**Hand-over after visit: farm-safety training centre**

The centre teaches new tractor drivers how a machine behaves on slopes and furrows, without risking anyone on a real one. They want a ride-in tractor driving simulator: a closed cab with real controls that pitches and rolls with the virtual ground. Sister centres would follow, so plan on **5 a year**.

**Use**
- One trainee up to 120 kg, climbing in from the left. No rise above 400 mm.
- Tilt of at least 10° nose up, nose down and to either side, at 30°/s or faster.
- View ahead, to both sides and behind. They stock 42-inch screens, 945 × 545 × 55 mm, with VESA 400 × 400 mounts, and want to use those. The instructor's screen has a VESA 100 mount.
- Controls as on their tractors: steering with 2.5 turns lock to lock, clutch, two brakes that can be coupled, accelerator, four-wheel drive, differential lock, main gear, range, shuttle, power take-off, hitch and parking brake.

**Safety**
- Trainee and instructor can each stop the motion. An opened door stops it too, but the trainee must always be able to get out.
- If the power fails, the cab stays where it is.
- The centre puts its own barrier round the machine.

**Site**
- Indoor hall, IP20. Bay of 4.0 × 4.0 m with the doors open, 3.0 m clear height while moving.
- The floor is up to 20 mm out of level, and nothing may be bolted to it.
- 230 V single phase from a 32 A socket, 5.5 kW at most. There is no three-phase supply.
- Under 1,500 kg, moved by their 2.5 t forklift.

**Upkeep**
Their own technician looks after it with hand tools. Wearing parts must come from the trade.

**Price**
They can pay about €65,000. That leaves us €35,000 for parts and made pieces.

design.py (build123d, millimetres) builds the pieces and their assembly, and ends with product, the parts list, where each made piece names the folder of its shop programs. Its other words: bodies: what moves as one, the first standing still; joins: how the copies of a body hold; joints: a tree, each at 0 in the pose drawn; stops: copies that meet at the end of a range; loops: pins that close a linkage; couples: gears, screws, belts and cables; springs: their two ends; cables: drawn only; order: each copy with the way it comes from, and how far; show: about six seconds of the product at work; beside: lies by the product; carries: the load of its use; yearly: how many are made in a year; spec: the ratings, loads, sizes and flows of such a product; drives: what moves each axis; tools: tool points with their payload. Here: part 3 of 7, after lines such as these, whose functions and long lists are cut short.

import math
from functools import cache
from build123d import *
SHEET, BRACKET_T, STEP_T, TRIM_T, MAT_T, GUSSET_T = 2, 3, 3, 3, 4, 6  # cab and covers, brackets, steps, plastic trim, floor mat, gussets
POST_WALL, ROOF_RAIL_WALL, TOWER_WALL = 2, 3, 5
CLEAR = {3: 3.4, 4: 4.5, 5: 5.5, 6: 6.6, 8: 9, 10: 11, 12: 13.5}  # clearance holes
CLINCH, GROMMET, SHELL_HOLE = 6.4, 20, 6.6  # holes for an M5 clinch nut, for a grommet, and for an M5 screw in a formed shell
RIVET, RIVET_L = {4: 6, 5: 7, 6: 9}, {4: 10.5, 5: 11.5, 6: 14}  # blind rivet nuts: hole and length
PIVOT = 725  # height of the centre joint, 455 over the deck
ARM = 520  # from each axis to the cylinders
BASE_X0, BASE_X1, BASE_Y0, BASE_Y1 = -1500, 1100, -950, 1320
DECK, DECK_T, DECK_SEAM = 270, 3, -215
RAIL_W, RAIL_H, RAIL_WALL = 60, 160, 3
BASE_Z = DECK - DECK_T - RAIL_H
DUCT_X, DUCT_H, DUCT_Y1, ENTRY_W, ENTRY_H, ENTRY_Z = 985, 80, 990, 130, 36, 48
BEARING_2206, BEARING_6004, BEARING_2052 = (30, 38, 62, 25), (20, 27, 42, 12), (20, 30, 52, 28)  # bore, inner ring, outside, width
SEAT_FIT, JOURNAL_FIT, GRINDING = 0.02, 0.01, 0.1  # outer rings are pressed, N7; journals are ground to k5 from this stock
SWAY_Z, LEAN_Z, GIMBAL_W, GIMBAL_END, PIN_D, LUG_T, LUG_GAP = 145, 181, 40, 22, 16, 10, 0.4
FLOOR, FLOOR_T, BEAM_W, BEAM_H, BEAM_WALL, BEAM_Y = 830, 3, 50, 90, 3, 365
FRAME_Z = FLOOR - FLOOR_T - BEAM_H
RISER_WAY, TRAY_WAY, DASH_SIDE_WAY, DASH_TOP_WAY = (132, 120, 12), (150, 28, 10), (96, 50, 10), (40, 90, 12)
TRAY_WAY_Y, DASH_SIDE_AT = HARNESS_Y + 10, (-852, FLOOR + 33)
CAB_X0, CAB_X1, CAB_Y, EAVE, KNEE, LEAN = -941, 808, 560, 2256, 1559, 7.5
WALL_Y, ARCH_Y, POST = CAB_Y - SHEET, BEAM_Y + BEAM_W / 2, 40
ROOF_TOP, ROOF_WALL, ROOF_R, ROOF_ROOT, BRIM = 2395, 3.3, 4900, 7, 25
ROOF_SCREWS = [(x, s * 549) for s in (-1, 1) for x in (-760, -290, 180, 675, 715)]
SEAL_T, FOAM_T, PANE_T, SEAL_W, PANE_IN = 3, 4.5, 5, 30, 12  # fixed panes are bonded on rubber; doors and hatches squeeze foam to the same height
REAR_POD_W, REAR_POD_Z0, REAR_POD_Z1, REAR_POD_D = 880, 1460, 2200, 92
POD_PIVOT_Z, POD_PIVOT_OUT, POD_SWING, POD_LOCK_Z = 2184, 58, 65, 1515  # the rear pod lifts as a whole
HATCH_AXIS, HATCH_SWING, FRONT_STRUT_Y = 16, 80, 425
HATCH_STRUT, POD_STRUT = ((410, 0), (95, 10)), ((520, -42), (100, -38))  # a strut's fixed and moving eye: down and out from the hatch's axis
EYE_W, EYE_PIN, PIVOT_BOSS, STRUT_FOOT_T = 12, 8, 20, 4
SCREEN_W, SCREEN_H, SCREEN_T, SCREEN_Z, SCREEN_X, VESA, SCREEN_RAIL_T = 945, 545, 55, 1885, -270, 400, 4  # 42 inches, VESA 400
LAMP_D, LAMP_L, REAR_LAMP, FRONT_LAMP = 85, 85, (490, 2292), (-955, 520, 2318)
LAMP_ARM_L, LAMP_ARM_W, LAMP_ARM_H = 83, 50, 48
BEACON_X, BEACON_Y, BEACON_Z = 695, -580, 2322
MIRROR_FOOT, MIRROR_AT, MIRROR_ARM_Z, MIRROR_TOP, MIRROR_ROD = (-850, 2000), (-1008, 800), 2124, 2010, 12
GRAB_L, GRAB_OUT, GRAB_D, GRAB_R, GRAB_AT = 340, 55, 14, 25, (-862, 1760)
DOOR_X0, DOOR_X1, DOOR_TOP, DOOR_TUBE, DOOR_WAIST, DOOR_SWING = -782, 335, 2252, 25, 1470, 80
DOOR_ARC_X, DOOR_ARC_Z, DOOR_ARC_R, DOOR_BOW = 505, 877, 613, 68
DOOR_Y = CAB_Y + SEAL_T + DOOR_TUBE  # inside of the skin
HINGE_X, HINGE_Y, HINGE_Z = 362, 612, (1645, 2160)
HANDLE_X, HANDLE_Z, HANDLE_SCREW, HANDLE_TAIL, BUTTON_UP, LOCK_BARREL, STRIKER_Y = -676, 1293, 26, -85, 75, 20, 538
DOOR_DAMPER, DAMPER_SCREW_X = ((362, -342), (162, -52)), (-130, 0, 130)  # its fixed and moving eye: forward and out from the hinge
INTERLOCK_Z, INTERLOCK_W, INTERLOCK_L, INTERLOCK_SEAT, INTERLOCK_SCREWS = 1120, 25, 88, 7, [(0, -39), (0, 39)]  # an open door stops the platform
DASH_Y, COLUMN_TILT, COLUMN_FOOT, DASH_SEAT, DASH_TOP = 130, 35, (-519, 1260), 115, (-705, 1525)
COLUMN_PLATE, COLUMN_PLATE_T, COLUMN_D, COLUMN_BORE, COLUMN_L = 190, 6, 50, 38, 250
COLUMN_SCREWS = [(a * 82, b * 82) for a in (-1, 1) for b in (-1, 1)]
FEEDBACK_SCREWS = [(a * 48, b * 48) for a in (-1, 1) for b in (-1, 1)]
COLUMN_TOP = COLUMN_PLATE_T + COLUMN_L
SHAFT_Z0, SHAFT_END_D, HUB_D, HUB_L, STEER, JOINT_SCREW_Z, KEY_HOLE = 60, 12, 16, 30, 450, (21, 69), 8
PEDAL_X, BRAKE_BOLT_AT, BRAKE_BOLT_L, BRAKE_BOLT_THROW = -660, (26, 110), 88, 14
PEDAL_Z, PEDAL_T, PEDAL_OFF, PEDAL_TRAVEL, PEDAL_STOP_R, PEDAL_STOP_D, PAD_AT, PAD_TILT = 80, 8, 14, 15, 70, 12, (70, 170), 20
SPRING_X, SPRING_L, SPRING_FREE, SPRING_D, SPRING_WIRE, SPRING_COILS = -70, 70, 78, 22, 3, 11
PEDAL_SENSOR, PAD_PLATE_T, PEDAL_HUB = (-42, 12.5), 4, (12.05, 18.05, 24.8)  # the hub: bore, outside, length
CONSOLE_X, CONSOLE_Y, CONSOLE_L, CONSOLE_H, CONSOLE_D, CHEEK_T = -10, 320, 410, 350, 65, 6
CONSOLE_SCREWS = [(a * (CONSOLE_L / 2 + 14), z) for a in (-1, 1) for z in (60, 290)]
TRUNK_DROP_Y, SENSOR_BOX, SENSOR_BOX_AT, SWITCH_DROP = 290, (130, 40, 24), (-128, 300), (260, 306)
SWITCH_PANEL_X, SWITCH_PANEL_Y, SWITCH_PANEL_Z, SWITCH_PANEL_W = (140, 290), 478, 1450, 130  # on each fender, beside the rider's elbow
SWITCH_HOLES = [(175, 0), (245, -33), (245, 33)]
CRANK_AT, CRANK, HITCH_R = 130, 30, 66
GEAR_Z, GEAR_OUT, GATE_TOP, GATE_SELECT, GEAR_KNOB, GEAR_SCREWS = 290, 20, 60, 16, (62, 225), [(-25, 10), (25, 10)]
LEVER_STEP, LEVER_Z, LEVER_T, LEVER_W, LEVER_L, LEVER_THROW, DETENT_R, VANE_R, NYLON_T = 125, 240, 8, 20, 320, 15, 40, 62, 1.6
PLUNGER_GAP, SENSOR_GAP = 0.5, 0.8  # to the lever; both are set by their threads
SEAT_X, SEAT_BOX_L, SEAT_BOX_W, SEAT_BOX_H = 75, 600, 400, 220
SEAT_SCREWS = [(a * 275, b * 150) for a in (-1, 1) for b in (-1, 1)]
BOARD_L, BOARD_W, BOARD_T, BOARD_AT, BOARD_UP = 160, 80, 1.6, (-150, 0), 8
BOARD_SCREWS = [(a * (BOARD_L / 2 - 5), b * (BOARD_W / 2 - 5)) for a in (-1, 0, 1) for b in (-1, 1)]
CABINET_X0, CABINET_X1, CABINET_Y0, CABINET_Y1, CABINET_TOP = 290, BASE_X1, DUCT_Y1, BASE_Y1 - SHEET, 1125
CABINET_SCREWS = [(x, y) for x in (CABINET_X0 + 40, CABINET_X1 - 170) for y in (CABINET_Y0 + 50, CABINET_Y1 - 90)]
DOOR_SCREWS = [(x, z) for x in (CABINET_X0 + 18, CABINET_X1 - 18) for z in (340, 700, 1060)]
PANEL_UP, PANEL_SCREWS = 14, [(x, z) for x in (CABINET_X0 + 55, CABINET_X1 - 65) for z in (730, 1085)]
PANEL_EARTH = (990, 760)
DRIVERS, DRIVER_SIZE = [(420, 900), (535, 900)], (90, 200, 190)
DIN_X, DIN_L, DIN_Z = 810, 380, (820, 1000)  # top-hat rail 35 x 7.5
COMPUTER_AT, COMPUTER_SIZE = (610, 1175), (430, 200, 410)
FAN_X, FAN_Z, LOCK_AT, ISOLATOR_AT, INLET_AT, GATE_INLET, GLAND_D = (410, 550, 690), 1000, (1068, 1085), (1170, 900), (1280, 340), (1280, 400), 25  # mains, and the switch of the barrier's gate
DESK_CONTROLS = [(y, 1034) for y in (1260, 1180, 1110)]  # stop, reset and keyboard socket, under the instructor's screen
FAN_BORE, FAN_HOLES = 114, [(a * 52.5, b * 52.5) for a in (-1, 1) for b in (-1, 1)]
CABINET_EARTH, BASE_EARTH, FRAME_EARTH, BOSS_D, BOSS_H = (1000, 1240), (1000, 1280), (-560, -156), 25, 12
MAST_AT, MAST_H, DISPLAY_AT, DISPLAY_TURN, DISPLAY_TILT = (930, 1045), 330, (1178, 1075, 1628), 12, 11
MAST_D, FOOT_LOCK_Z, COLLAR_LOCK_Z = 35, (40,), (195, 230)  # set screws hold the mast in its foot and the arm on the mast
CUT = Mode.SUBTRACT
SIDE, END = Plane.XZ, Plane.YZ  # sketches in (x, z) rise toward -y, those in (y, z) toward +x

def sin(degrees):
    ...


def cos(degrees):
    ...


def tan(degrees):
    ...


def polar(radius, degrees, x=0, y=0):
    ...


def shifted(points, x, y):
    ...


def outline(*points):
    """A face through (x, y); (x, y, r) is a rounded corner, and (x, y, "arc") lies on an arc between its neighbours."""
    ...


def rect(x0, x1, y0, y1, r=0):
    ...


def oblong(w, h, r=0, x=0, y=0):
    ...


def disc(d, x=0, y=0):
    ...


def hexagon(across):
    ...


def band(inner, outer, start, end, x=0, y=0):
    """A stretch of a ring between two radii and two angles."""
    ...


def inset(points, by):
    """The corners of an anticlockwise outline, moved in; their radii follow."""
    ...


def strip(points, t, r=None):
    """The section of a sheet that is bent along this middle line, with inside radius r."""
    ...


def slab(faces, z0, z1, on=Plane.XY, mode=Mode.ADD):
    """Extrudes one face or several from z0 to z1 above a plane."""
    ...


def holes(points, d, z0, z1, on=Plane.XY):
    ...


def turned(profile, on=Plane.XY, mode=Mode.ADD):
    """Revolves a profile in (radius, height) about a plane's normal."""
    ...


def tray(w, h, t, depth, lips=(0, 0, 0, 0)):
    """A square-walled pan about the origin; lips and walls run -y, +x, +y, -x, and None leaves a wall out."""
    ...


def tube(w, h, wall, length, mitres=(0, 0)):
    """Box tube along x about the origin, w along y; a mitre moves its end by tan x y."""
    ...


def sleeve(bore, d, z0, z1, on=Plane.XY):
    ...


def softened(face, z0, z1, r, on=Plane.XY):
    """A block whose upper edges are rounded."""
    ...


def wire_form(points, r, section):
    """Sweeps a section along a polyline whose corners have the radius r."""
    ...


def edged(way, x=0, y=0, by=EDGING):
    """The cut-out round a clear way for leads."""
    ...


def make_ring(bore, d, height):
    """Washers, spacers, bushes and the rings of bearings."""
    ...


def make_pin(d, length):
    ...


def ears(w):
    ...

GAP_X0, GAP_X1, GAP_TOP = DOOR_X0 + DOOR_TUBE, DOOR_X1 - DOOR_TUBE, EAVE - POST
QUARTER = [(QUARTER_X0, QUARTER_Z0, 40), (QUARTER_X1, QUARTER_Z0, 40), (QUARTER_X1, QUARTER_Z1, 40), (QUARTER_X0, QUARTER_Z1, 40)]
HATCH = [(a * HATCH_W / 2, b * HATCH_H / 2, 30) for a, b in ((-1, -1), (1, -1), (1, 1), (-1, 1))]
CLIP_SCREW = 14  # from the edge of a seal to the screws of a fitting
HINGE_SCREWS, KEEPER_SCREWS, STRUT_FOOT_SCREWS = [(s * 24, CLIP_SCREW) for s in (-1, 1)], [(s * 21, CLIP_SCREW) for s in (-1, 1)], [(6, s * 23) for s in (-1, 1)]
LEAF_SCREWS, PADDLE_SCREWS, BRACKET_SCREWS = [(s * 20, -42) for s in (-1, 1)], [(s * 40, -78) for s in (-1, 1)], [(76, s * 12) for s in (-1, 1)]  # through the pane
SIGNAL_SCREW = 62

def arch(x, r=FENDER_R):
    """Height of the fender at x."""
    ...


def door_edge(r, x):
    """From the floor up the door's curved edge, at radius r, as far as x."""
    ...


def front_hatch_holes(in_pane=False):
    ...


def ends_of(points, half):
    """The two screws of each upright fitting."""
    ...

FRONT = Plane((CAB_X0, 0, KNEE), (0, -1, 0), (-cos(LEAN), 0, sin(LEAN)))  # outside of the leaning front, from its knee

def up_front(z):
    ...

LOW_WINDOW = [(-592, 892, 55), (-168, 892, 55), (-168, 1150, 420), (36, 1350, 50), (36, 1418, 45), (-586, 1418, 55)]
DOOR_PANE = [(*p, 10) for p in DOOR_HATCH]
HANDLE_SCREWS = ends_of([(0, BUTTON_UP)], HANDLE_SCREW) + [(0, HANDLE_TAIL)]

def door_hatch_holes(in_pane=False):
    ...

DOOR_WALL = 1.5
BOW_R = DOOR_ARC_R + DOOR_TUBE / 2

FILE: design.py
@cache
def make_door_bow():
    """Tube rolled to the door's curved edge, about the centre of that curve."""
    section = oblong(DOOR_TUBE, DOOR_TUBE, 2 * DOOR_WALL, -BOW_R) - oblong(DOOR_TUBE - 2 * DOOR_WALL, DOOR_TUBE - 2 * DOOR_WALL, DOOR_WALL, -BOW_R)
    with BuildPart() as part:
        slab(section.face(), 0, DOOR_ARC_Z - FLOOR, SIDE)
        revolve(SIDE * section.face(), -Axis.Z, DOOR_BOW)
    return part.part


@cache
def make_door_seal():
    w, edge = 10, 7.5
    r, x0, x1, top = DOOR_ARC_R + edge, DOOR_X0 + edge, DOOR_X1 - edge, DOOR_TOP - edge
    with BuildPart() as part:
        slab(outline((x0, FLOOR), (x0 + w, FLOOR), (x0 + w, top - w, 8), (x1 - w, top - w, 8), *door_edge(r + w, x1 - w)[::-1], *door_edge(r, x1), (x1, top, 8), (x0, top, 8)), 0, FOAM_T)
    return part.part


def seal(points, t=SEAL_T):
    with BuildPart() as part:
        slab(outline(*points), 0, t)
        slab(outline(*inset(points, SEAL_W)), 0, t, mode=CUT)
    return part.part


def pane(points, screws=()):
    with BuildPart() as part:
        slab(outline(*inset(points, PANE_IN)), 0, PANE_T)
        if screws:
            holes(screws, SHELL_HOLE, 0, PANE_T)
    return part.part


@cache
def make_door_hatch_seal():
    return seal(DOOR_PANE, FOAM_T)


@cache
def make_door_hatch_pane():
    return pane(DOOR_PANE, door_hatch_holes(True))


@cache
def make_low_window_seal():
    return seal(LOW_WINDOW)


@cache
def make_low_window_pane():
    return pane(LOW_WINDOW)


@cache
def make_quarter_seal():
    return seal(QUARTER)


@cache
def make_quarter_pane():
    return pane(QUARTER)


@cache
def make_end_hatch_seal():
    return seal(HATCH, FOAM_T)


@cache
def make_end_hatch_pane():
    return pane(HATCH, front_hatch_holes(True))


@cache
def make_rear_seal():
    return seal(HATCH)


@cache
def make_rear_pane():
    return pane(HATCH)


@cache
def make_corner_seal():
    with BuildPart() as part:
        slab(oblong(26, 810, 4), 0, SEAL_T)
    return part.part


KNUCKLE_D, HINGE_H, DOOR_STOP_T = 26, 110, 12
DAMPER_REACH = WALL_Y - POST / 2 - HINGE_Y - DOOR_DAMPER[0][1]


@cache
def make_hinge_post():
    """The cab's half of a door hinge, about its pin; the wall lies toward +y."""
    wall, h = HINGE_Y - CAB_Y, HINGE_H / 2
    with BuildPart() as part:
        slab(rect(-13, 44, wall - 8, wall), -h, h)
        for z in (-h, h - 30):
            slab([disc(KNUCKLE_D), rect(-11, 24, 0, wall)], z, z + 30)
        slab(disc(12), -h, h)
    return part.part


@cache
def make_hinge_backing():
    """Stands beside the middle post, behind the wall that carries a hinge"""
    with BuildPart() as part:
        tube(POST, POST, POST_WALL, HINGE_H)
    return part.part


@cache
def make_door_stop():
    """Welded between a hinge's knuckles, where the leaf's heel meets it"""
    foot = HINGE_Y - CAB_Y - 8
    with BuildPart() as part:
        slab(outline(polar(14, DOOR_SWING - 90), (*polar(28, DOOR_SWING - 90), 2), (42, foot), (14, foot)), -DOOR_STOP_T / 2, DOOR_STOP_T / 2)
    return part.part


@cache
def make_hinge_leaf():
    skin, h = HINGE_Y - DOOR_Y - SHEET, HINGE_H / 2 - 30.1
    with BuildPart() as part:
        slab([disc(KNUCKLE_D), outline((-66, skin), (-66, skin - 9), (-6, -11), (-6, 8), (-28, skin)), outline((0, 0), (0, -22), (-9, -22), (-12, 0))], -h, h)
        holes([(0, 0)], 12.1, -h, h)
    return part.part


@cache
def make_door_handle():
    shape = outline((-53, 115, 50), (-40, -115, 34), (46, -115, 34), (53, 115, 50))
    with BuildPart() as part:
        softened(shape, 0, 16, 8)
        slab(oblong(60, 110, 24, 2, -32), 9, 16, mode=CUT)
        softened(oblong(26, 160, 12, 2, -25), 0, 34, 8)
        slab(disc(30, 0, BUTTON_UP), 0, 22)  # push button
        slab(disc(LOCK_BARREL, 0, BUTTON_UP), -SHEET - 12, 0)  # its lock barrel and plunger pass through the skin, into the latch
        slab(disc(8, 0, BUTTON_UP), -SHEET - 18, 0)
        holes(HANDLE_SCREWS, 5, 0, 14)
    return part.part


@cache
def make_door_latch():
    """z = 0 lies on the inside of the skin; the handle's plunger bears on its release; its pawl and its jaw, which closes round the striker, are not drawn"""
    x0, depth = GAP_X0 + 7 - HANDLE_X, DOOR_Y - STRIKER_Y
    with BuildPart() as part:
        slab(rect(x0, 16, -40, 40, 5), 0, 6)
        slab(rect(x0, x0 + 50, -40, 40, 5), 0, depth + 16)
        slab(rect(x0 + 40, 16, -15, 15, 5), 0, 28)  # release
        turned([(0, 0), (LOCK_BARREL / 2 + 0.5, 0), (LOCK_BARREL / 2 + 0.5, 13), (5, 13), (5, 18.3), (0, 18.3)], mode=CUT)
        slab(rect(x0 + 40, 30, -10, 10, 5), depth + 4, depth + 12)  # inside lever
        slab(rect(x0, x0 + 22, -5.5, 5.5), depth - 5.1, depth + 16, mode=CUT)
        holes([(0, -HANDLE_SCREW), (0, HANDLE_SCREW)], CLEAR[5], 0, 6)
    return part.part


@cache
def make_striker():
    with BuildPart() as part:
        turned([(0, 0), (11, 0), (11, 4), (5, 4), (5, 24), (0, 24)])
    return part.part


@cache
def make_switch_plate():
    with BuildPart() as part:
        slab(oblong(18, INTERLOCK_L + 8, 3), 0, GUSSET_T)
        holes(INTERLOCK_SCREWS, 4, 0, GUSSET_T)
    return part.part


@cache
def make_interlock():
    """The safety switch on the post and its magnet on the door have the same case."""
    with BuildPart() as part:
        softened(oblong(INTERLOCK_W, INTERLOCK_L, 3), 0, 13, 1)
        holes(INTERLOCK_SCREWS, CLEAR[4], 0, 13)
        holes(INTERLOCK_SCREWS, 8, INTERLOCK_SEAT, 13)
    return part.part


@cache
def make_door_bumper():
    with BuildPart() as part:
        softened(oblong(76, 34, 12), 0, 24, 8)
    return part.part


@cache
def make_damper_plate():
    """Screwed under a roof rail, about the damper's fixed eye; the rail lies toward +y"""
    rail, half = DAMPER_REACH, DAMPER_SCREW_X[-1] + 20
    with BuildPart() as part:
        slab(outline((-28, -24, 20), (28, -24, 20), (half, rail - 20, 10), (half, rail + 16, 5), (-half, rail + 16, 5), (-half, rail - 20, 10)), 0, GUSSET_T)
        slab(outline((0, 50, 15), (half - 65, rail - 35, 15), (65 - half, rail - 35, 15)), 0, GUSSET_T, mode=CUT)
        holes([(x, rail) for x in DAMPER_SCREW_X], CLEAR[6], 0, GUSSET_T)
    return part.part


@cache
def make_damper_lug():
    """Welded to the door's skin and hinge stile, about the damper's moving eye"""
    stile, skin = GAP_X1 - HINGE_X + DOOR_DAMPER[1][0], DOOR_Y - HINGE_Y - DOOR_DAMPER[1][1]
    with BuildPart() as part:
        slab(outline((-14, -13, 12), (20, -13, 12), (stile, skin - 20), (stile, skin), (-40, skin)), -LUG_T / 2, LUG_T / 2)
        holes([(0, 0)], 6, -LUG_T / 2, LUG_T / 2)
    return part.part


# ---------------------------------------------------------------- hatches and fittings

GLAZED = SEAL_T + PANE_T
FITTING_TOP, FITTING_TAP = GLAZED + 10, GLAZED + 8.5


def fitting(w, reach, height):
    """A fitting at a seal's edge, y = 0: its foot is screwed to the sheet at +y, and its leaf lies on the pane."""
    slab(rect(-w / 2, w / 2, 3, 25, 3), 0, GLAZED)
    softened(rect(-w / 2, w / 2, -reach, 25, 6), GLAZED, height, 2)
    holes([(0, CLIP_SCREW)], CLEAR[4], 0, height)
    holes([(0, CLIP_SCREW)], 11, GLAZED, height)


@cache
def make_hatch_hinge():
    """The wall's half, with the pin; the seal's edge lies at y = 0."""
    with BuildPart() as part:
        slab(rect(-35, 35, 3, 25, 3), 0, GLAZED)
        for x in (-32, 18):
            slab([disc(16, 0, HATCH_AXIS), rect(3, 8, 0, HATCH_AXIS)], x, x + 14, END)
        slab(disc(6, 0, HATCH_AXIS), -32, 32, END)
        holes(HINGE_SCREWS, CLEAR[4], 0, GLAZED)
    return part.part


@cache
def make_hatch_leaf():
    with BuildPart() as part:
        softened(rect(-35, 35, -54, -10, 6), GLAZED, FITTING_TOP, 2)
        slab([disc(14, 0, HATCH_AXIS), rect(-14, 0, GLAZED + 3, FITTING_TOP)], -17.9, 17.9, END)
        holes([(0, HATCH_AXIS)], 6.1, -18, 18, END)
        holes(LEAF_SCREWS, 5, GLAZED, FITTING_TAP)
    return part.part


@cache
def make_hatch_latch():
    """Its tongue takes the keeper's stud; the sprung bolt that the paddle draws is not drawn"""
    with BuildPart() as part:
        softened(oblong(96, 100, 8, 0, -78), GLAZED, FITTING_TOP, 3)
        slab(rect(-12, 12, -35, 25, 4), GLAZED, FITTING_TOP)
        slab(oblong(66, 56, 5, 0, -72), 12, FITTING_TOP, mode=CUT)
        holes([(0, CLIP_SCREW)], 9.5, GLAZED, FITTING_TAP)
        holes(PADDLE_SCREWS, 5, GLAZED, FITTING_TAP)
    return part.part


@cache
def make_keeper():
    with BuildPart() as part:
        slab(rect(-30, 30, 3, 25, 3), 0, GLAZED)
        turned([(0, 0), (2.5, 0), (2.5, 3), (4, 3), (4, 4.5), (2, 7), (0, 7)], Plane((0, CLIP_SCREW, GLAZED)))
        holes(KEEPER_SCREWS, CLEAR[4], 0, GLAZED)
    return part.part


@cache
def make_pod_lock():
    """A push-button lock whose nose takes the keeper's stud; its catch is not drawn"""
    nose = GLAZED + 0.3 - REAR_POD_D
    with BuildPart() as part:
        turned([(0, nose + 8), (4.75, nose + 8), (4.75, nose), (9, nose), (9, -20), (11, -20), (11, 0), (22, 0), (20, 6), (11, 6), (11, 14, 2), (0, 14)])
    return part.part


@cache
def make_quarter_clip():
    with BuildPart() as part:
        fitting(32, 40, 18)
    return part.part


@cache
def make_quarter_knob():
    with BuildPart() as part:
        softened(disc(38), 0, 12, 5)
    return part.part


def strut_run(eyes, swing):
    """A strut's length as drawn, and how far it is pushed in and drawn out while its moving eye swings."""
    fixed, moving = (Vector(*eye) for eye in eyes)
    lengths = [(moving.rotate(Axis.Z, angle) - fixed).length for angle in range(swing + 1)]
    return lengths[0], round(lengths[0] - min(lengths), 2), round(max(lengths) - lengths[0], 2)


HATCH_RUN, POD_RUN, DAMPER_RUN = strut_run(HATCH_STRUT, HATCH_SWING), strut_run(POD_STRUT, POD_SWING), strut_run(DOOR_DAMPER, DOOR_SWING)
PISTON_BACK, PISTON_H = 32, 8  # from a strut's upper eye to the end of its bore; its piston


def strut_eye(z):
    slab(disc(18, 0, z), 0.1 - EYE_W / 2, EYE_W / 2 - 0.1, END)
    holes([(0, z)], EYE_PIN + 0.05, -EYE_W / 2, EYE_W / 2, END)


@cache
def make_gas_strut(run, d, rod):
    """The tube of a strut or damper; z runs from the rod's eye to its own."""
    length, back, out = run
    end = length - PISTON_BACK
    gland = end - back - PISTON_H - out
    mouth = min(gland - 15, round(length / 3))
    with BuildPart() as part:
        turned([(rod / 2 + 0.03, mouth), (d / 2, mouth, 2), (d / 2, end + 8, 3), (5, end + 8), (5, length - 6), (0, length - 6), (0, end), (d / 2 - 1.5, end), (d / 2 - 1.5, gland), (rod / 2 + 0.03, gland)])
        strut_eye(length)
    return part.part


@cache
def make_strut_rod(run, d, rod):
    top = run[0] - PISTON_BACK - run[1]
    with BuildPart() as part:
        turned([(0, 6), (rod / 2, 6), (rod / 2, top - PISTON_H), (d / 2 - 1.55, top - PISTON_H), (d / 2 - 1.55, top), (0, top)])
        strut_eye(0)
    return part.part


def strut_lug(z0, eye):
    """Takes the shoulder screw of an eye that lies over the origin."""
    slab(outline((-10, z0), (10, z0), (10, eye), (0, eye + 10, "arc"), (-10, eye)), EYE_W / 2, EYE_W / 2 + 13, END)
    holes([(0, eye)], 6, EYE_W / 2, EYE_W / 2 + 13, END)


@cache
def make_strut_foot():
    with BuildPart() as part:
        slab(rect(-4, EYE_W / 2 + 13, -32, 32, 5), 0, STRUT_FOOT_T)
        strut_lug(0, HATCH_AXIS)
        holes(STRUT_FOOT_SCREWS, CLEAR[4], 0, STRUT_FOOT_T)
    return part.part


@cache
def make_strut_bracket():
    with BuildPart() as part:
        slab(outline((EYE_W / 2, -10), (40, -10), (88, -28, 12), (88, 28, 12), (40, 10), (EYE_W / 2, 10)), GLAZED, FITTING_TOP)
        strut_lug(GLAZED, HATCH_AXIS + HATCH_STRUT[1][1])
        holes(BRACKET_SCREWS, 5, GLAZED, FITTING_TAP)
    return part.part


@cache
def make_signal_lamp(depth):
    with BuildPart() as part:
        softened(oblong(46, 164, 16), 0, depth, 14)
        holes(ends_of([(0, 0)], SIGNAL_SCREW), CLEAR[4], 0, depth)
        holes(ends_of([(0, 0)], SIGNAL_SCREW), 11, GLAZED, depth)
    return part.part


@cache
def make_work_lamp():
    r = LAMP_D / 2
    with BuildPart() as part:
        turned([(0, 0), (r - 10, 0, 6), (r - 4, 40), (r, 56), (r, LAMP_L), (r - 5, LAMP_L), (r - 5, LAMP_L - 5), (0, LAMP_L - 5)])
        holes([(0, 0)], 8, 0, 18)
    return part.part


@cache
def make_lamp_lens():
    r = LAMP_D / 2 - 5.1
    with BuildPart() as part:
        turned([(0, 0), (r, 0), (r, 8), (r / 2, 14, "arc"), (0, 16)])
    return part.part


@cache
def make_rear_lamp_bracket():
    with BuildPart() as part:
        slab(rect(-25, 25, -95, 25, 8), 0, BRACKET_T)
        holes([(0, 0)], CLEAR[8], 0, BRACKET_T)
    return part.part


@cache
def make_front_lamp_bracket():
    x, _, z = FRONT_LAMP
    foot = [FRONT.from_local_coords((0, up_front(height), 1.5)) for height in (2195, 2240)]
    with BuildPart() as part:
        slab(strip([*[(p.X, p.Z) for p in foot], (x + LAMP_ARM_L, z - LAMP_ARM_H / 2), (x + 1.5, z - LAMP_ARM_H / 2), (x + 1.5, z + LAMP_ARM_H / 2)], BRACKET_T), -LAMP_ARM_W / 2, LAMP_ARM_W / 2, SIDE)
        holes([(0, z)], CLEAR[8], x, x + BRACKET_T, END)
    return part.part


@cache
def make_lamp_gusset():
    with BuildPart() as part:
        slab(rect(0, LAMP_ARM_L, -LAMP_ARM_H / 2 - 1.5, LAMP_ARM_H / 2, 6), 0, BRACKET_T)
    return part.part


BEACON_FOOT = EAVE + ROOF_WALL


@cache
def make_beacon_bracket():
    """About the cab's middle plane, at the height of the roof's brim, in (y, z): up beside the roof, and out under the beacon."""
    y, top = ROOF_SCREWS[0][1], BEACON_Z - BEACON_FOOT - 1
    with BuildPart() as part:
        slab(strip([(y + 5.5, 1), (y - 16, 1), (y - 16, top), (BEACON_Y - 34, top)], SHEET), -32, 32, END)
        holes([(x - BEACON_X, y) for x, _ in ROOF_SCREWS[3:5]], CLEAR[5], 0, SHEET)
        holes([(0, BEACON_Y - 8)], CLEAR[6], top - 1, top + 1)
    return part.part


@cache
def make_beacon_base():
    with BuildPart() as part:
        turned([(3, 0), (32, 0), (32, 18), (29, 24), (0, 24), (0, 14), (3, 14)])
    return part.part


@cache
def make_beacon_dome():
    with BuildPart() as part:
        turned([(26, 0), (29, 0), (31, 100, 8), (0, 100), (0, 97), (28, 97, 5)])
    return part.part


MIRROR_RUN = (MIRROR_AT[0] - MIRROR_FOOT[0], MIRROR_AT[1] - CAB_Y - MIRROR_ROD / 2)
MIRROR_BEND = 24


def mirror_arm_path():
    reach, top = round(math.hypot(*MIRROR_RUN)), MIRROR_ARM_Z - MIRROR_FOOT[1]
    return [(0, 0, 0), (0, 0, top), (reach, 0, top), (reach, 0, MIRROR_TOP - 40 - MIRROR_FOOT[1])]


@cache
def make_mirror_arm():
    with BuildPart() as part:
        wire_form(mirror_arm_path(), MIRROR_BEND, disc(MIRROR_ROD))
    return part.part


MIRROR = [(-72, -264, 45), (72, -264, 45), (88, -130, 500), (76, 0, 36), (-76, 0, 36), (-88, -130, 500)]


@cache
def make_mirror_head():
    """Its top lies at y = 0, with the arm's socket; the glass faces -z."""
    with BuildPart() as part:
        softened(outline(*MIRROR), -20, 24, 18)
        slab(outline(*inset(MIRROR, 8)), -20, -15, mode=CUT)
        holes([(0, 0)], MIRROR_ROD, 0, 40, SIDE)
    return part.part


@cache
def make_mirror_glass():
    with BuildPart() as part:
        slab(outline(*inset(MIRROR, 9.5)), -18, -15)
    return part.part


def grab_rail_path():
    return [(0, -GRAB_L / 2, 0), (0, -GRAB_L / 2, GRAB_OUT), (0, GRAB_L / 2, GRAB_OUT), (0, GRAB_L / 2, 0)]


@cache
def make_grab_rail():
    with BuildPart() as part:
        wire_form(grab_rail_path(), GRAB_R, disc(GRAB_D))
    return part.part


@cache
def make_grab_foot():
    """Spreads the rail's pull over the thin wall"""
    return make_pin(40, BRACKET_T)


VESA_SCREWS = [(a * VESA / 2, b * VESA / 2) for a in (-1, 1) for b in (-1, 1)]


@cache
def make_cab_monitor():
    """Its back lies on z = 0, with VESA 400 threads; the picture faces +z."""
    with BuildPart() as part:
        slab(oblong(620, 460, 30), 0, 30)
        slab(oblong(SCREEN_W, SCREEN_H, 6), 30, SCREEN_T)
        slab(oblong(930, 523), SCREEN_T - 1.5, SCREEN_T, mode=CUT)
        holes(VESA_SCREWS, 6, 0, 14)
    return part.part


# ---------------------------------------------------------------- driver's place

COLUMN = Plane((COLUMN_FOOT[0], 0, COLUMN_FOOT[1]), (cos(COLUMN_TILT), 0, -sin(COLUMN_TILT)), (sin(COLUMN_TILT), 0, cos(COLUMN_TILT)))
DASH_LINE = [(-600, FLOOR + 0.45), *[(p.X, p.Z) for p in (COLUMN.from_local_coords((s * DASH_SEAT, 0, -SHEET / 2)) for s in (1, -1))], DASH_TOP, (CAB_X0 + SHEET, DASH_TOP[1])]
TABLET_W, TABLET_H, DASH_HOLE_X = 190, 160, -880


def tablet_plane():
    low, high = (Vector(x, 0, z) for x, z in DASH_LINE[2:4])
    normal = Vector(0, 1, 0).cross(high - low).normalized()
    return Plane((low + high) / 2 + normal * SHEET / 2, (0, 1, 0), normal)


@cache
def make_dash():
    with BuildPart() as part:
        slab(strip(DASH_LINE, SHEET), SHEET - DASH_Y, DASH_Y - SHEET, SIDE)
        slab(oblong(136, 136, 8), -3, 1, COLUMN, CUT)
        holes(COLUMN_SCREWS, CLINCH, -3, 1, COLUMN)
        holes(ears(TABLET_W), RIVET[4], -3, 1, tablet_plane())
        holes([(0, 0)], 20, -3, 1, tablet_plane())
        slab(edged(DASH_TOP_WAY, DASH_HOLE_X), DASH_TOP[1] - 2, DASH_TOP[1] + 2, mode=CUT)
    return part.part


@cache
def make_dash_side():
    with BuildPart() as part:
        slab(outline((DASH_LINE[0][0], FLOOR), *[(*p, 3) for p in DASH_LINE[1:4]], DASH_LINE[4], (CAB_X0 + SHEET, FLOOR)), 0, SHEET)
        slab(edged(DASH_SIDE_WAY, *DASH_SIDE_AT), 0, SHEET, mode=CUT)
    return part.part


@cache
def make_switch_panel():
    (x0, x1), top = SWITCH_PANEL_X, SWITCH_PANEL_Z - SHEET / 2
    front, rear = (round(arch(x + SHEET / 2) + 0.2, 1) for x in SWITCH_PANEL_X)
    with BuildPart() as part:
        slab(strip([(x0, front), (x0, top), (x1, top), (x1, rear)], SHEET), -SWITCH_PANEL_W / 2, SWITCH_PANEL_W / 2, SIDE)
        holes(SWITCH_HOLES, 22, top - SHEET, top + SHEET)
    return part.part


@cache
def make_column_plate():
    with BuildPart() as part:
        slab(oblong(COLUMN_PLATE, COLUMN_PLATE, 10), 0, COLUMN_PLATE_T)
        holes([(0, 0)], COLUMN_BORE, 0, COLUMN_PLATE_T)
        holes(COLUMN_SCREWS + FEEDBACK_SCREWS, CLEAR[5], 0, COLUMN_PLATE_T)
    return part.part


COLUMN_SEAT = 2 * BEARING_6004[3]


@cache
def make_column_tube():
    seat = (BEARING_6004[2] - SEAT_FIT) / 2
    with BuildPart() as part:
        turned([(COLUMN_BORE / 2, 0), (COLUMN_D / 2, 0), (COLUMN_D / 2, COLUMN_L), (seat + 0.5, COLUMN_L), (seat, COLUMN_L - 0.5), (seat, COLUMN_L - COLUMN_SEAT), (COLUMN_BORE / 2, COLUMN_L - COLUMN_SEAT)])
        holes([(0, z - COLUMN_PLATE_T) for z in JOINT_SCREW_Z], KEY_HOLE, 0, COLUMN_D / 2, SIDE)  # a key reaches the joint's set screws
    return part.part

def steering_shaft_profile(stock=0):
    """From the universal joint up through both bearings to the wheel's hub."""
    end, seat, hub, low = SHAFT_END_D / 2, (BEARING_6004[0] + JOURNAL_FIT) / 2 + stock, HUB_D / 2 - 0.02, COLUMN_TOP - COLUMN_SEAT
    return [(end - 0.5, SHAFT_Z0), (end, SHAFT_Z0 + 0.5), (end, SHAFT_Z0 + 18), (12.5, SHAFT_Z0 + 18), (12.5, low), (seat, low), (seat, COLUMN_TOP - 1), (seat - 0.5, COLUMN_TOP - 0.5), (hub, COLUMN_TOP - 0.5), (hub, COLUMN_TOP + HUB_L - 1), (hub - 1, COLUMN_TOP + HUB_L)]


HUB_PIN_Z = COLUMN_TOP + HUB_L / 2


@cache
def make_steering_shaft():
    profile = steering_shaft_profile()
    with BuildPart() as part:
        turned([(0, profile[0][1]), *profile, (0, profile[-1][1])])
        holes([(0, HUB_PIN_Z)], 5, -20, 20, END)
    return part.part


@cache
def make_steering_wheel():
    with BuildPart() as part:
        turned([(HUB_D / 2, 0), (13, 0), (13, 3), (20, 3), (20, 28), (48, 42, 6), (44, 66, 10), (0, 70), (0, HUB_L + 1), (HUB_D / 2, HUB_L + 1)])
        with Locations((0, 0, 70)):
            Torus(176, 15)
        for angle in (0, 115, 245):
            slab(outline((30, 42), (176, 63), (176, 75), (30, 60)), -17, 17, SIDE.rotated((0, 0, angle)))
        holes([(0, HUB_L / 2)], 5, -24, 24, END)
    return part.part


@cache
def make_feedback_unit():
    with BuildPart() as part:
        slab(oblong(124, 124, 10), -150, 0)
        turned([(0, 0), (6.05, 0), (6.05, -19.95), (20.5, -19.95), (20.5, -60.05), (0, -60.05)], mode=CUT)
        holes(FEEDBACK_SCREWS, 5, -14, 0)
    return part.part


@cache
def make_feedback_shaft():
    with BuildPart() as part:
        turned([(0, -60), (20, -60), (20, -20), (SHAFT_END_D / 2, -20), (SHAFT_END_D / 2, 30), (0, 30)])
    return part.part


@cache
def make_column_joint():
    """A universal joint, drawn straight; a set screw in each hub bears on its shaft."""
    r = SHAFT_END_D / 2
    with BuildPart() as part:
        turned([(r, 12), (12, 12), (12, 38), (9, 45), (12, 52), (12, SHAFT_Z0 + 18), (r, SHAFT_Z0 + 18), (r, SHAFT_Z0 - 1), (0, SHAFT_Z0 - 1), (0, 31), (r, 31)])
        holes([(0, z) for z in JOINT_SCREW_Z], 5, 0, 12, END)
    return part.part


@cache
def make_tablet():
    with BuildPart() as part:
        softened(oblong(TABLET_W, TABLET_H, 10), 0, 16, 3)
        slab(oblong(TABLET_W - 24, TABLET_H - 24, 2), 15, 16, mode=CUT)
        slab(oblong(TABLET_W + 40, 40, 5), 0, 3)
        holes(ears(TABLET_W), CLEAR[4], 0, 3)
    return part.part


@cache
def make_selector_switch():
    with BuildPart() as part:
        turned([(0, -45), (11, -45), (11, 0), (15, 0), (15, 10), (0, 10)])
        softened(oblong(8, 28, 3), 10, 26, 2)
    return part.part


@cache
def make_stop_button():
    with BuildPart() as part:
        turned([(0, -45), (11, -45), (11, 0), (15, 0), (15, 10), (10, 10), (10, 20), (20, 20), (20, 32, 8), (0, 34)])
    return part.part


@cache
def make_pedal_cheek():
    with BuildPart() as part:
        slab(outline((-62, -PEDAL_Z), (92, -PEDAL_Z), (92, 18, 10), (25, 30, 15), (-62, 30, 10)), 0, PEDAL_T)
        holes([(0, 0)], 10, 0, PEDAL_T)
        holes([(PEDAL_STOP_R, 0)], PEDAL_STOP_D + 0.2, 0, PEDAL_T)  # the pin is plug welded
        holes([PEDAL_SENSOR], 12, 0, PEDAL_T)
    return part.part


@cache
def make_pedal_arm():
    """Its tail presses the spring, whose top sits on a spigot; a pin in the curved slot stops it both ways. The hole in its neck takes the bolt that couples the brakes."""
    seat, half = SPRING_L - PEDAL_Z, PEDAL_T / 2
    tail = [(-86, 12, 4), (-86, seat), (SPRING_X - 6, seat), (SPRING_X - 6, seat - 12, 3), (SPRING_X + 6, seat - 12, 3), (SPRING_X + 6, seat), (-24, seat, 8)]
    with BuildPart() as part:
        slab(outline(*tail, (-12, -26, 8), (88, -38, 10), (88, 18, 10), (46, 26, 14), (44, 144, 20), polar(15, PAD_TILT - 90, *PAD_AT), polar(15, PAD_TILT + 90, *PAD_AT),
                     (12, 165, 45), (-4, 24, 20)), -half, half)
        holes([(0, 0)], 18, -half, half)
        holes([BRAKE_BOLT_AT], CLEAR[10], -half, half)
        ends, w = (-0.23, 0.23 - PEDAL_TRAVEL), PEDAL_STOP_D + 0.6
        slab([band(PEDAL_STOP_R - w / 2, PEDAL_STOP_R + w / 2, *ends[::-1]), *[disc(w, *polar(PEDAL_STOP_R, a)) for a in ends]], -half, half, mode=CUT)
    return part.part


@cache
def make_brake_latch():
    """Welded to the left brake's arm; for the road, its bolt is slid into the right one."""
    with BuildPart() as part:
        sleeve(10.1, 18, 0, BRAKE_BOLT_L)
        slab(rect(-3.1, 3.1, BRAKE_BOLT_L / 2 - 3, BRAKE_BOLT_L / 2 + 3 + BRAKE_BOLT_THROW), 0, 10, SIDE, CUT)
    return part.part


@cache
def make_brake_bolt():
    with BuildPart() as part:
        turned([(0, 10), (5, 10), (5, BRAKE_BOLT_L - 2), (3.5, BRAKE_BOLT_L), (0, BRAKE_BOLT_L)])
        turned([(0, 0), (3, 0), (3, 16), (8, 18, 2), (8, 30, 4), (0, 30)], Plane((0, 0, BRAKE_BOLT_L / 2), z_dir=(0, -1, 0)))
    return part.part


@cache
def make_pedal_hub():
    return make_ring(*PEDAL_HUB)


@cache
def make_pedal_pad():
    with BuildPart() as part:
        slab(oblong(80, 70, 10), 0, PAD_PLATE_T)
        slab([oblong(50, 6, 2.9, 0, y) for y in (-24, 24)], 0, PAD_PLATE_T, mode=CUT)
    return part.part


@cache
def make_pedal_spring():
    return make_ring(SPRING_D - 2 * SPRING_WIRE, SPRING_D, SPRING_L)


LEVER_X = (-LEVER_STEP, 0, LEVER_STEP)
VANE_ENDS = [polar(VANE_R, -90 + s * LEVER_THROW) for s in (-1, 1)]
LEVER_SENSORS = [p for x in LEVER_X for p in shifted(VANE_ENDS, x, LEVER_Z)]
PLUNGERS = [(x, LEVER_Z - DETENT_R) for x in LEVER_X]
HITCH_SENSOR = (LEVER_X[0], LEVER_Z - HITCH_R)


@cache
def make_console_cheek():
    """One drilling serves both consoles."""
    w = CONSOLE_L / 2 + 27
    with BuildPart() as part:
        slab(outline((-w, 0), (w, 0), (w, CONSOLE_H, 8), (-w, CONSOLE_H, 8)), -CHEEK_T, 0)
        slab(oblong(CONSOLE_L - 60, 110, 20, 0, 85), -CHEEK_T, 0, mode=CUT)
        holes([(x, LEVER_Z) for x in LEVER_X], 6, -CHEEK_T, 0)
        holes(LEVER_SENSORS, 8, -CHEEK_T, 0)
        holes(PLUNGERS, 10, -CHEEK_T, 0)
        holes(CONSOLE_SCREWS, 5, -CHEEK_T, 0)
        holes(shifted(ears(SENSOR_BOX[0]), *SENSOR_BOX_AT), 4, -CHEEK_T, 0)
        holes([HITCH_SENSOR], 12, -CHEEK_T, 0)
        holes(shifted(GEAR_SCREWS, 0, GEAR_Z), CLEAR[5], -CHEEK_T, 0)
    return part.part


@cache
def make_console_cover():
    """The ends of the three notches in its top stop the levers."""
    notch = 2 * ((CONSOLE_H - LEVER_Z) * tan(LEVER_THROW) + LEVER_W / 2 / cos(LEVER_THROW)) + 0.05
    with BuildPart() as part:
        tray(CONSOLE_L, CONSOLE_H, SHEET, CONSOLE_D, (None, 26, 0, 26))
        holes(shifted(CONSOLE_SCREWS, 0, -CONSOLE_H / 2), CLEAR[5], SHEET, CONSOLE_D)
        slab([oblong(notch, 10, 0, x, CONSOLE_H / 2) for x in LEVER_X], CONSOLE_D - LEVER_T - 4, CONSOLE_D, mode=CUT)
    return part.part


def lever_blank(top, tail, tip=3):
    w = LEVER_W / 2
    slab(outline((w, top, tip), (-w, top, tip), (-w, 24, 10), (-22, 0, 10), *tail, (22, 0, 10), (w, 24, 10)), 0, LEVER_T)
    holes([(0, 0)], 8, 0, LEVER_T)


def detent_lever(top, tip=3):
    """A plunger finds the three holes, and sensors see the vane at each end."""
    lever_blank(top, [(-22, -48, 6), (-6, -48, 3), (-6, -70, 3), (6, -70, 3), (6, -48, 3), (22, -48, 6)], tip)
    holes([polar(DETENT_R, -90 + s * LEVER_THROW) for s in (-1, 0, 1)], 4, 0, LEVER_T)


@cache
def make_lever():
    with BuildPart() as part:
        detent_lever(LEVER_L)
    return part.part


@cache
def make_cranked_lever():
    """Leans out over the cheek, so that its grip swings in a plane of its own."""
    root, mid = CRANK_AT - 30, LEVER_T / 2
    with BuildPart() as part:
        detent_lever(root, 0)
        slab(strip([(root, mid), (CRANK_AT, mid), polar(LEVER_L - CRANK_AT, -CRANK, CRANK_AT, mid)], LEVER_T, 12), -LEVER_W / 2, LEVER_W / 2, END)
    return part.part


@cache
def make_hitch_lever():
    """Stays anywhere, as its plunger only rubs; the spiral edge of its tail covers an analogue sensor more or less."""
    with BuildPart() as part:
        lever_blank(LEVER_L, [polar(HITCH_R - 7, -117), (0, -HITCH_R, "arc"), polar(HITCH_R + 7, -63)])
    return part.part


@cache
def make_gear_gate():
    """About the stick's pivot, with the cheek toward -y; its detents, four sensors and clutch lock are not drawn"""
    end, far = GATE_TOP * tan(LEVER_THROW) + 5 / cos(LEVER_THROW), GATE_TOP * tan(GATE_SELECT) + 5 / cos(GATE_SELECT)
    with BuildPart() as part:
        slab(rect(-38, 38, -GEAR_OUT, 40, 4), -22, GATE_TOP)
        slab(rect(-30, 30, -10, 34), -16, GATE_TOP - 4, mode=CUT)
        for lane in (rect(-end, end, -5.02, 5.5), rect(-5.5, 5.5, 0, far), rect(-end - 1, end + 1, far - 12, far)):
            slab(lane, GATE_TOP - 4, GATE_TOP, mode=CUT)
        holes([(0, 0)], 18.1, -35.1, 35.1, END)
        holes(GEAR_SCREWS, 5, GEAR_OUT - 9, GEAR_OUT, SIDE)
    return part.part


@cache
def make_gear_rocker():
    with BuildPart() as part:
        slab(disc(18), -35, 35, END)
        slab(oblong(28, 11.2), -9, 9, mode=CUT)
        slab(disc(6), -7, 7, SIDE)
    return part.part


@cache
def make_gear_stick():
    with BuildPart() as part:
        wire_form([(0, 0, 5), (0, 0, GATE_TOP + 30), (0, *GEAR_KNOB)], 40, disc(10))
        slab(disc(16), -5.5, 5.5, SIDE)
        holes([(0, 0)], 6.1, -6, 6, SIDE)
        with Locations((0, *GEAR_KNOB)):
            Sphere(20)
    return part.part


@cache
def make_lever_grip():
    with BuildPart() as part:
        turned([(0, -70), (13, -70), (15, -30), (21, 10, 18), (10, 22, 8), (0, 22)])
        slab(oblong(LEVER_W, LEVER_T), -70, 0, mode=CUT)
    return part.part


@cache
def make_ball_plunger():
    """Its 6 mm ball has 2 of travel and drops 0.8 into each hole of the lever; it is drawn pressed in, as between two holes"""
    with BuildPart() as part:
        turned([(0, -19), (5, -19), (5, 0), (1.66, 0), (0.87, 0.37, "arc"), (0, PLUNGER_GAP)])
    return part.part


@cache
def make_seat_box():
    with BuildPart() as part:
        tray(SEAT_BOX_L, SEAT_BOX_W, BRACKET_T, SEAT_BOX_H)
        holes(SEAT_SCREWS, RIVET[6], 0, BRACKET_T)
        slab(oblong(380, 200, 30), 0, BRACKET_T, mode=CUT)
    return part.part


@cache
def make_seat():
    """A tractor seat with a lap belt's reel and buckle; its slides are drawn locked in the middle"""
    back = Plane((185, 0, 130), (0, -1, 0), (-cos(13), 0, sin(13)))
    with BuildPart() as part:
        for y in (-150, 150):
            slab(oblong(590, 36, 4, 0, y), 0, 4)
            slab(oblong(480, 36, 4, 0, y), 0, 26)
        slab(oblong(440, 380, 30), 26, 84)
        softened(rect(-250, 215, -232, 232, 70), 84, 185, 34)
        softened(outline((-215, 0, 40), (215, 0, 40), (225, 330, 200), (170, 590, 70), (-170, 590, 70), (-225, 330, 200)), -75, 35, 34, back)
        slab([oblong(70, 20, 6, 130, s * 238) for s in (-1, 1)], 100, 200)
        holes(SEAT_SCREWS, CLEAR[6], 0, 4)
    return part.part


@cache
def make_input_board():
    """Twelve optocouplers between the levers' 24 V sensors and the acquisition unit."""
    with BuildPart() as part:
        slab(oblong(BOARD_L, BOARD_W), 0, BOARD_T)
        holes(BOARD_SCREWS, 3.2, 0, BOARD_T)
    return part.part


# ---------------------------------------------------------------- cabinet and instructor's monitor

STANDOFF_D = 8.7
LID_HOLE = (MAST_AT[0], MAST_AT[1] + 60)
MAST_SCREWS = shifted([(-32, 0), (32, 0)], *MAST_AT)
FAN_SCREWS = [p for x in FAN_X for p in shifted(FAN_HOLES, x, FAN_Z)]
DIN_SCREWS = [(DIN_X + s * (DIN_L / 2 - 12), z) for z in DIN_Z for s in (-1, 1)]
DRIVER_SCREWS = [(x, z + dz) for x, z in DRIVERS for dz, _ in ears(DRIVER_SIZE[1])]
PANEL_Y = CABINET_Y0 + PANEL_UP + SHEET


@cache
def make_cabinet_shell():
    t = SHEET / 2
    x0, x1, y0, y1 = CABINET_X0 + t, CABINET_X1 - t, CABINET_Y0 + t, CABINET_Y1 - t
    with BuildPart() as part:
        slab(strip([(x0 + 33, y1), (x0, y1), (x0, y0), (x1, y0), (x1, y1), (x1 - 33, y1)], SHEET), DECK, CABINET_TOP - SHEET)
        holes(DOOR_SCREWS, CLINCH, -CABINET_Y1, SHEET - CABINET_Y1, SIDE)
        holes(PANEL_SCREWS, STANDOFF_D, -CABINET_Y0 - SHEET, -CABINET_Y0, SIDE)
        holes([LOCK_AT], 19, -CABINET_Y0 - SHEET, -CABINET_Y0, SIDE)
        slab(rect(DUCT_X + 4, 1062, DECK + 6, DECK + 70, 8), -CABINET_Y0 - SHEET, -CABINET_Y0, SIDE, CUT)
        holes([ISOLATOR_AT, *DESK_CONTROLS], 22, CABINET_X1 - SHEET, CABINET_X1, END)
        holes([INLET_AT, GATE_INLET], GLAND_D, CABINET_X0, CABINET_X0 + SHEET, END)
    return part.part


@cache
def make_cabinet_lid():
    with BuildPart() as part:
        slab(rect(CABINET_X0, CABINET_X1, CABINET_Y0, CABINET_Y1, 2 * SHEET), 0, SHEET)
        holes(MAST_SCREWS, CLEAR[5], 0, SHEET)
        holes([LID_HOLE], GROMMET, 0, SHEET)
    return part.part


@cache
def make_mast_plate():
    """Spans the lid from below, and takes the mast's screws."""
    with BuildPart() as part:
        slab(rect(MAST_AT[0] - 70, MAST_AT[0] + 70, CABINET_Y0 + 6, CABINET_Y1 - 8, 6), 0, GUSSET_T)
        holes(MAST_SCREWS, 5, 0, GUSSET_T)
        holes([LID_HOLE], GROMMET + 12, 0, GUSSET_T)
    return part.part


@cache
def make_cabinet_floor():
    with BuildPart() as part:
        slab(rect(CABINET_X0 + SHEET, CABINET_X1 - SHEET, CABINET_Y0 + SHEET, CABINET_Y1 - SHEET, 4), 0, SHEET)
        holes(CABINET_SCREWS, CLEAR[6], 0, SHEET)
        holes([BASE_EARTH], BOSS_D + 11, 0, SHEET)
        holes(shifted(ears(COMPUTER_SIZE[0]), *COMPUTER_AT), RIVET[4], 0, SHEET)
    return part.part


@cache
def make_cabinet_cover():
    with BuildPart() as part:
        slab(rect(CABINET_X0 + 2, CABINET_X1 - 2, DECK + 4, CABINET_TOP - 2, 6), 0, SHEET)
        holes(DOOR_SCREWS, CLEAR[5], 0, SHEET)
        holes(FAN_SCREWS, CLEAR[4], 0, SHEET)
        slab([oblong(2 * math.sqrt(57**2 - dz**2), 7, 3.4, x, FAN_Z + dz) for x in FAN_X for dz in range(-48, 49, 12)], 0, SHEET, mode=CUT)
        slab([oblong(160, 7, 3.4, x, z) for x in (495, 695, 895) for z in range(370, 530, 14)], 0, SHEET, mode=CUT)  # air comes in low
    return part.part


@cache
def make_mounting_panel():
    (x0, z0), (x1, z1) = PANEL_SCREWS[0], PANEL_SCREWS[-1]
    with BuildPart() as part:
        slab(rect(x0 - 15, x1 + 15, z0 - 20, z1 + 15, 5), 0, SHEET)
        holes(PANEL_SCREWS, CLEAR[6], 0, SHEET)
        holes(DIN_SCREWS + DRIVER_SCREWS, RIVET[4], 0, SHEET)
        holes([PANEL_EARTH], CLINCH, 0, SHEET)
    return part.part


@cache
def make_top_hat_rail():
    with BuildPart() as part:
        slab(strip([(-17.5, 7), (-13, 7), (-13, 0.5), (13, 0.5), (13, 7), (17.5, 7)], 1, 0.5), -DIN_L / 2, DIN_L / 2, END)
        holes([(s * (DIN_L / 2 - 12), 0) for s in (-1, 1)], CLEAR[4], 0, 1)
    return part.part


@cache
def make_rail_module(width):
    """Switchgear whose foot hooks behind the lips of a 35 mm rail."""
    with BuildPart() as part:
        slab(outline((-45, 4), (-15.5, 4), (-15.5, 6.5), (-17.5, 6.5), (-17.5, 7.5), (17.5, 7.5), (17.5, 6.5), (15.5, 6.5), (15.5, 4), (45, 4), (45, 55), (23, 55), (23, 82), (-23, 82), (-23, 55), (-45, 55)), -width / 2, width / 2, END)
    return part.part


@cache
def make_fan():
    with BuildPart() as part:
        slab(oblong(120, 120, 6), 0, 25)
        holes([(0, 0)], FAN_BORE, 0, 25)
        slab([disc(44), oblong(118, 5), oblong(5, 118)], 20, 25)
        slab([band(20, 54, a, a + 30) for a in range(0, 360, 60)], 10, 12)
        slab(disc(44), 3, 25)
        holes(FAN_HOLES, 4, 0, 25)
    return part.part


@cache
def make_isolator():
    with BuildPart() as part:
        slab(disc(22), -50, 0)
        softened(oblong(64, 64, 6), 0, 8, 2)
        softened(oblong(14, 56, 5), 8, 22, 3)
    return part.part


@cache
def make_reset_button():
    with BuildPart() as part:
        turned([(0, -45), (11, -45), (11, 0), (15, 0), (15, 10), (12, 10), (12, 8), (0, 9)])
    return part.part


@cache
def make_keyboard_socket():
    with BuildPart() as part:
        turned([(0, -45), (11, -45), (11, 0), (15, 0), (15, 5, 2), (0, 5)])
        slab(oblong(12.5, 5.1), -4, 5, mode=CUT)  # USB type A
    return part.part


@cache
def make_cable_gland():
    with BuildPart() as part:
        sleeve(15, GLAND_D, -10, 28)
        slab(hexagon(GLAND_D + 5), 0, 6)
        holes([(0, 0)], 15, 0, 6)
    return part.part


@cache
def make_key_switch():
    with BuildPart() as part:
        slab(disc(19), -10, 0)
        softened(oblong(46, 46, 4), 0, 4, 1)
        sleeve(8, 22, 4, 9)
    return part.part


@cache
def make_mast_foot():
    with BuildPart() as part:
        slab(oblong(84, 64, 10), 0, 8)
        sleeve(MAST_D, 44, 8, 62)
        holes([(0, z) for z in FOOT_LOCK_Z], 6, -MAST_D, 0, END)
        holes(shifted(MAST_SCREWS, -MAST_AT[0], -MAST_AT[1]), CLEAR[5], 0, 8)
    return part.part


@cache
def make_mast():
    with BuildPart() as part:
        softened(disc(MAST_D), 8, MAST_H, 4)
    return part.part


DISPLAY = Plane(DISPLAY_AT, (-sin(DISPLAY_TURN), cos(DISPLAY_TURN), 0), (cos(DISPLAY_TURN) * cos(DISPLAY_TILT), sin(DISPLAY_TURN) * cos(DISPLAY_TILT), -sin(DISPLAY_TILT)))
DISPLAY_SCREWS = [(a * 50, b * 50) for a in (-1, 1) for b in (-1, 1)]  # VESA 100


@cache
def make_monitor_arm():
    """A gas-spring arm as it is set: collar, rising link, tilting head and VESA plate, about the mast's foot."""
    foot = Vector(*MAST_AT, CABINET_TOP)
    plate = Plane(DISPLAY.origin - foot, DISPLAY.x_dir, DISPLAY.z_dir)
    reach = Plane((0, 0, 0), (plate.origin.X, plate.origin.Y, 0), (plate.origin.Y, -plate.origin.X, 0))
    with BuildPart() as part:
        sleeve(MAST_D, 48, 175, 250)
        holes([(0, z) for z in COLLAR_LOCK_Z], 6, -MAST_D, 0, END)
        slab(outline((20, 200), (76, 222, 16), (140, 470, 20), (205, 482, 10), (205, 545, 16), (165, 545, 16), (160, 515, 10), (104, 500, 22), (40, 262, 10), (20, 245)), -20, 20, reach)
        slab(disc(34), -75, 0, plate)
        slab(oblong(118, 118, 8), -4, 0, plate)
        holes(DISPLAY_SCREWS, CLEAR[4], -4, 0, plate)
    return part.part


@cache
def make_instructor_monitor():
    with BuildPart() as part:
        slab(oblong(420, 280, 40, 0, -30), 0, 18)
        softened(oblong(730, 445, 8), 18, 46, 3)
        slab(oblong(700, 395, 0, 0, 8), 44.5, 46, mode=CUT)
        holes(DISPLAY_SCREWS, 4, 0, 12)
    return part.part


# ---------------------------------------------------------------- where the copies lie; of a pair, the left comes first

UP, DOWN, FORE, AFT, LEFT, RIGHT = (0, 0, 1), (0, 0, -1), (-1, 0, 0), (1, 0, 0), (0, -1, 0), (0, 1, 0)
HERE, OVER, ABOUT, ACROSS, UPRIGHT = Location(), Rot(180, 0, 0), Rot(0, 180, 0), Rot(0, 0, 90), Rot(0, -90, 0)
SIGNS = (-1, 1)


def facing(x, y, z, normal, spin=0):
    """A frame with y up and z along a level normal."""
    return Plane((x, y, z), Vector(UP).cross(Vector(normal)), normal).location * Rot(0, 0, spin)


def flanks(y, points, spin=0):
    """Frames at (x, z) on both sides of the cab, z outward."""
    return [facing(x, s * y, z, (0, s, 0), spin) for s in SIGNS for x, z in points]


def panels(y, t, points=((0, 0),)):
    """A flat piece that is sketched in (x, z) and t thick, y from the middle on both sides."""
    return [Pos(x, 0, z) * SIDE.offset(d).location for d in (y, -y - t) for x, z in points]


def on(frames, points=((0, 0),), z=0, turn=HERE):
    frames = frames if isinstance(frames, list) else [frames]
    return [frame * Pos(x, y, z) * turn for frame in frames for x, y in points]


def both_ways(points):
    return [(x, s * y) for s in SIGNS for x, y in points]


def reaching_in(tops, spots, down):
    """For each strut of each hatch, a frame on the wall whose x points to the hatch's middle."""
    return [top * Pos(u, -down) * Rot(0, 0, 180 * (u > 0)) for top, pair in zip(tops, spots) for u in pair]


def strut_between(rod_eye, tube_eye):
    """Both eyes are frames whose x runs along the pin, toward what it is screwed into."""
    return Plane(rod_eye.position, Plane(rod_eye).x_dir, tube_eye.position - rod_eye.position).location


def pins(eyes):
    return on(eyes, [(EYE_W / 2, 0)], turn=UPRIGHT)


RAIL_Z, BEAM_Z, MID_Y = BASE_Z + RAIL_H / 2, FRAME_Z + BEAM_H / 2, (BASE_Y0 + BASE_Y1) / 2
LEGS = [Pos(ARM, s * ARM, 0) for s in SIGNS]
CENTRE = Pos(0, 0, PIVOT)
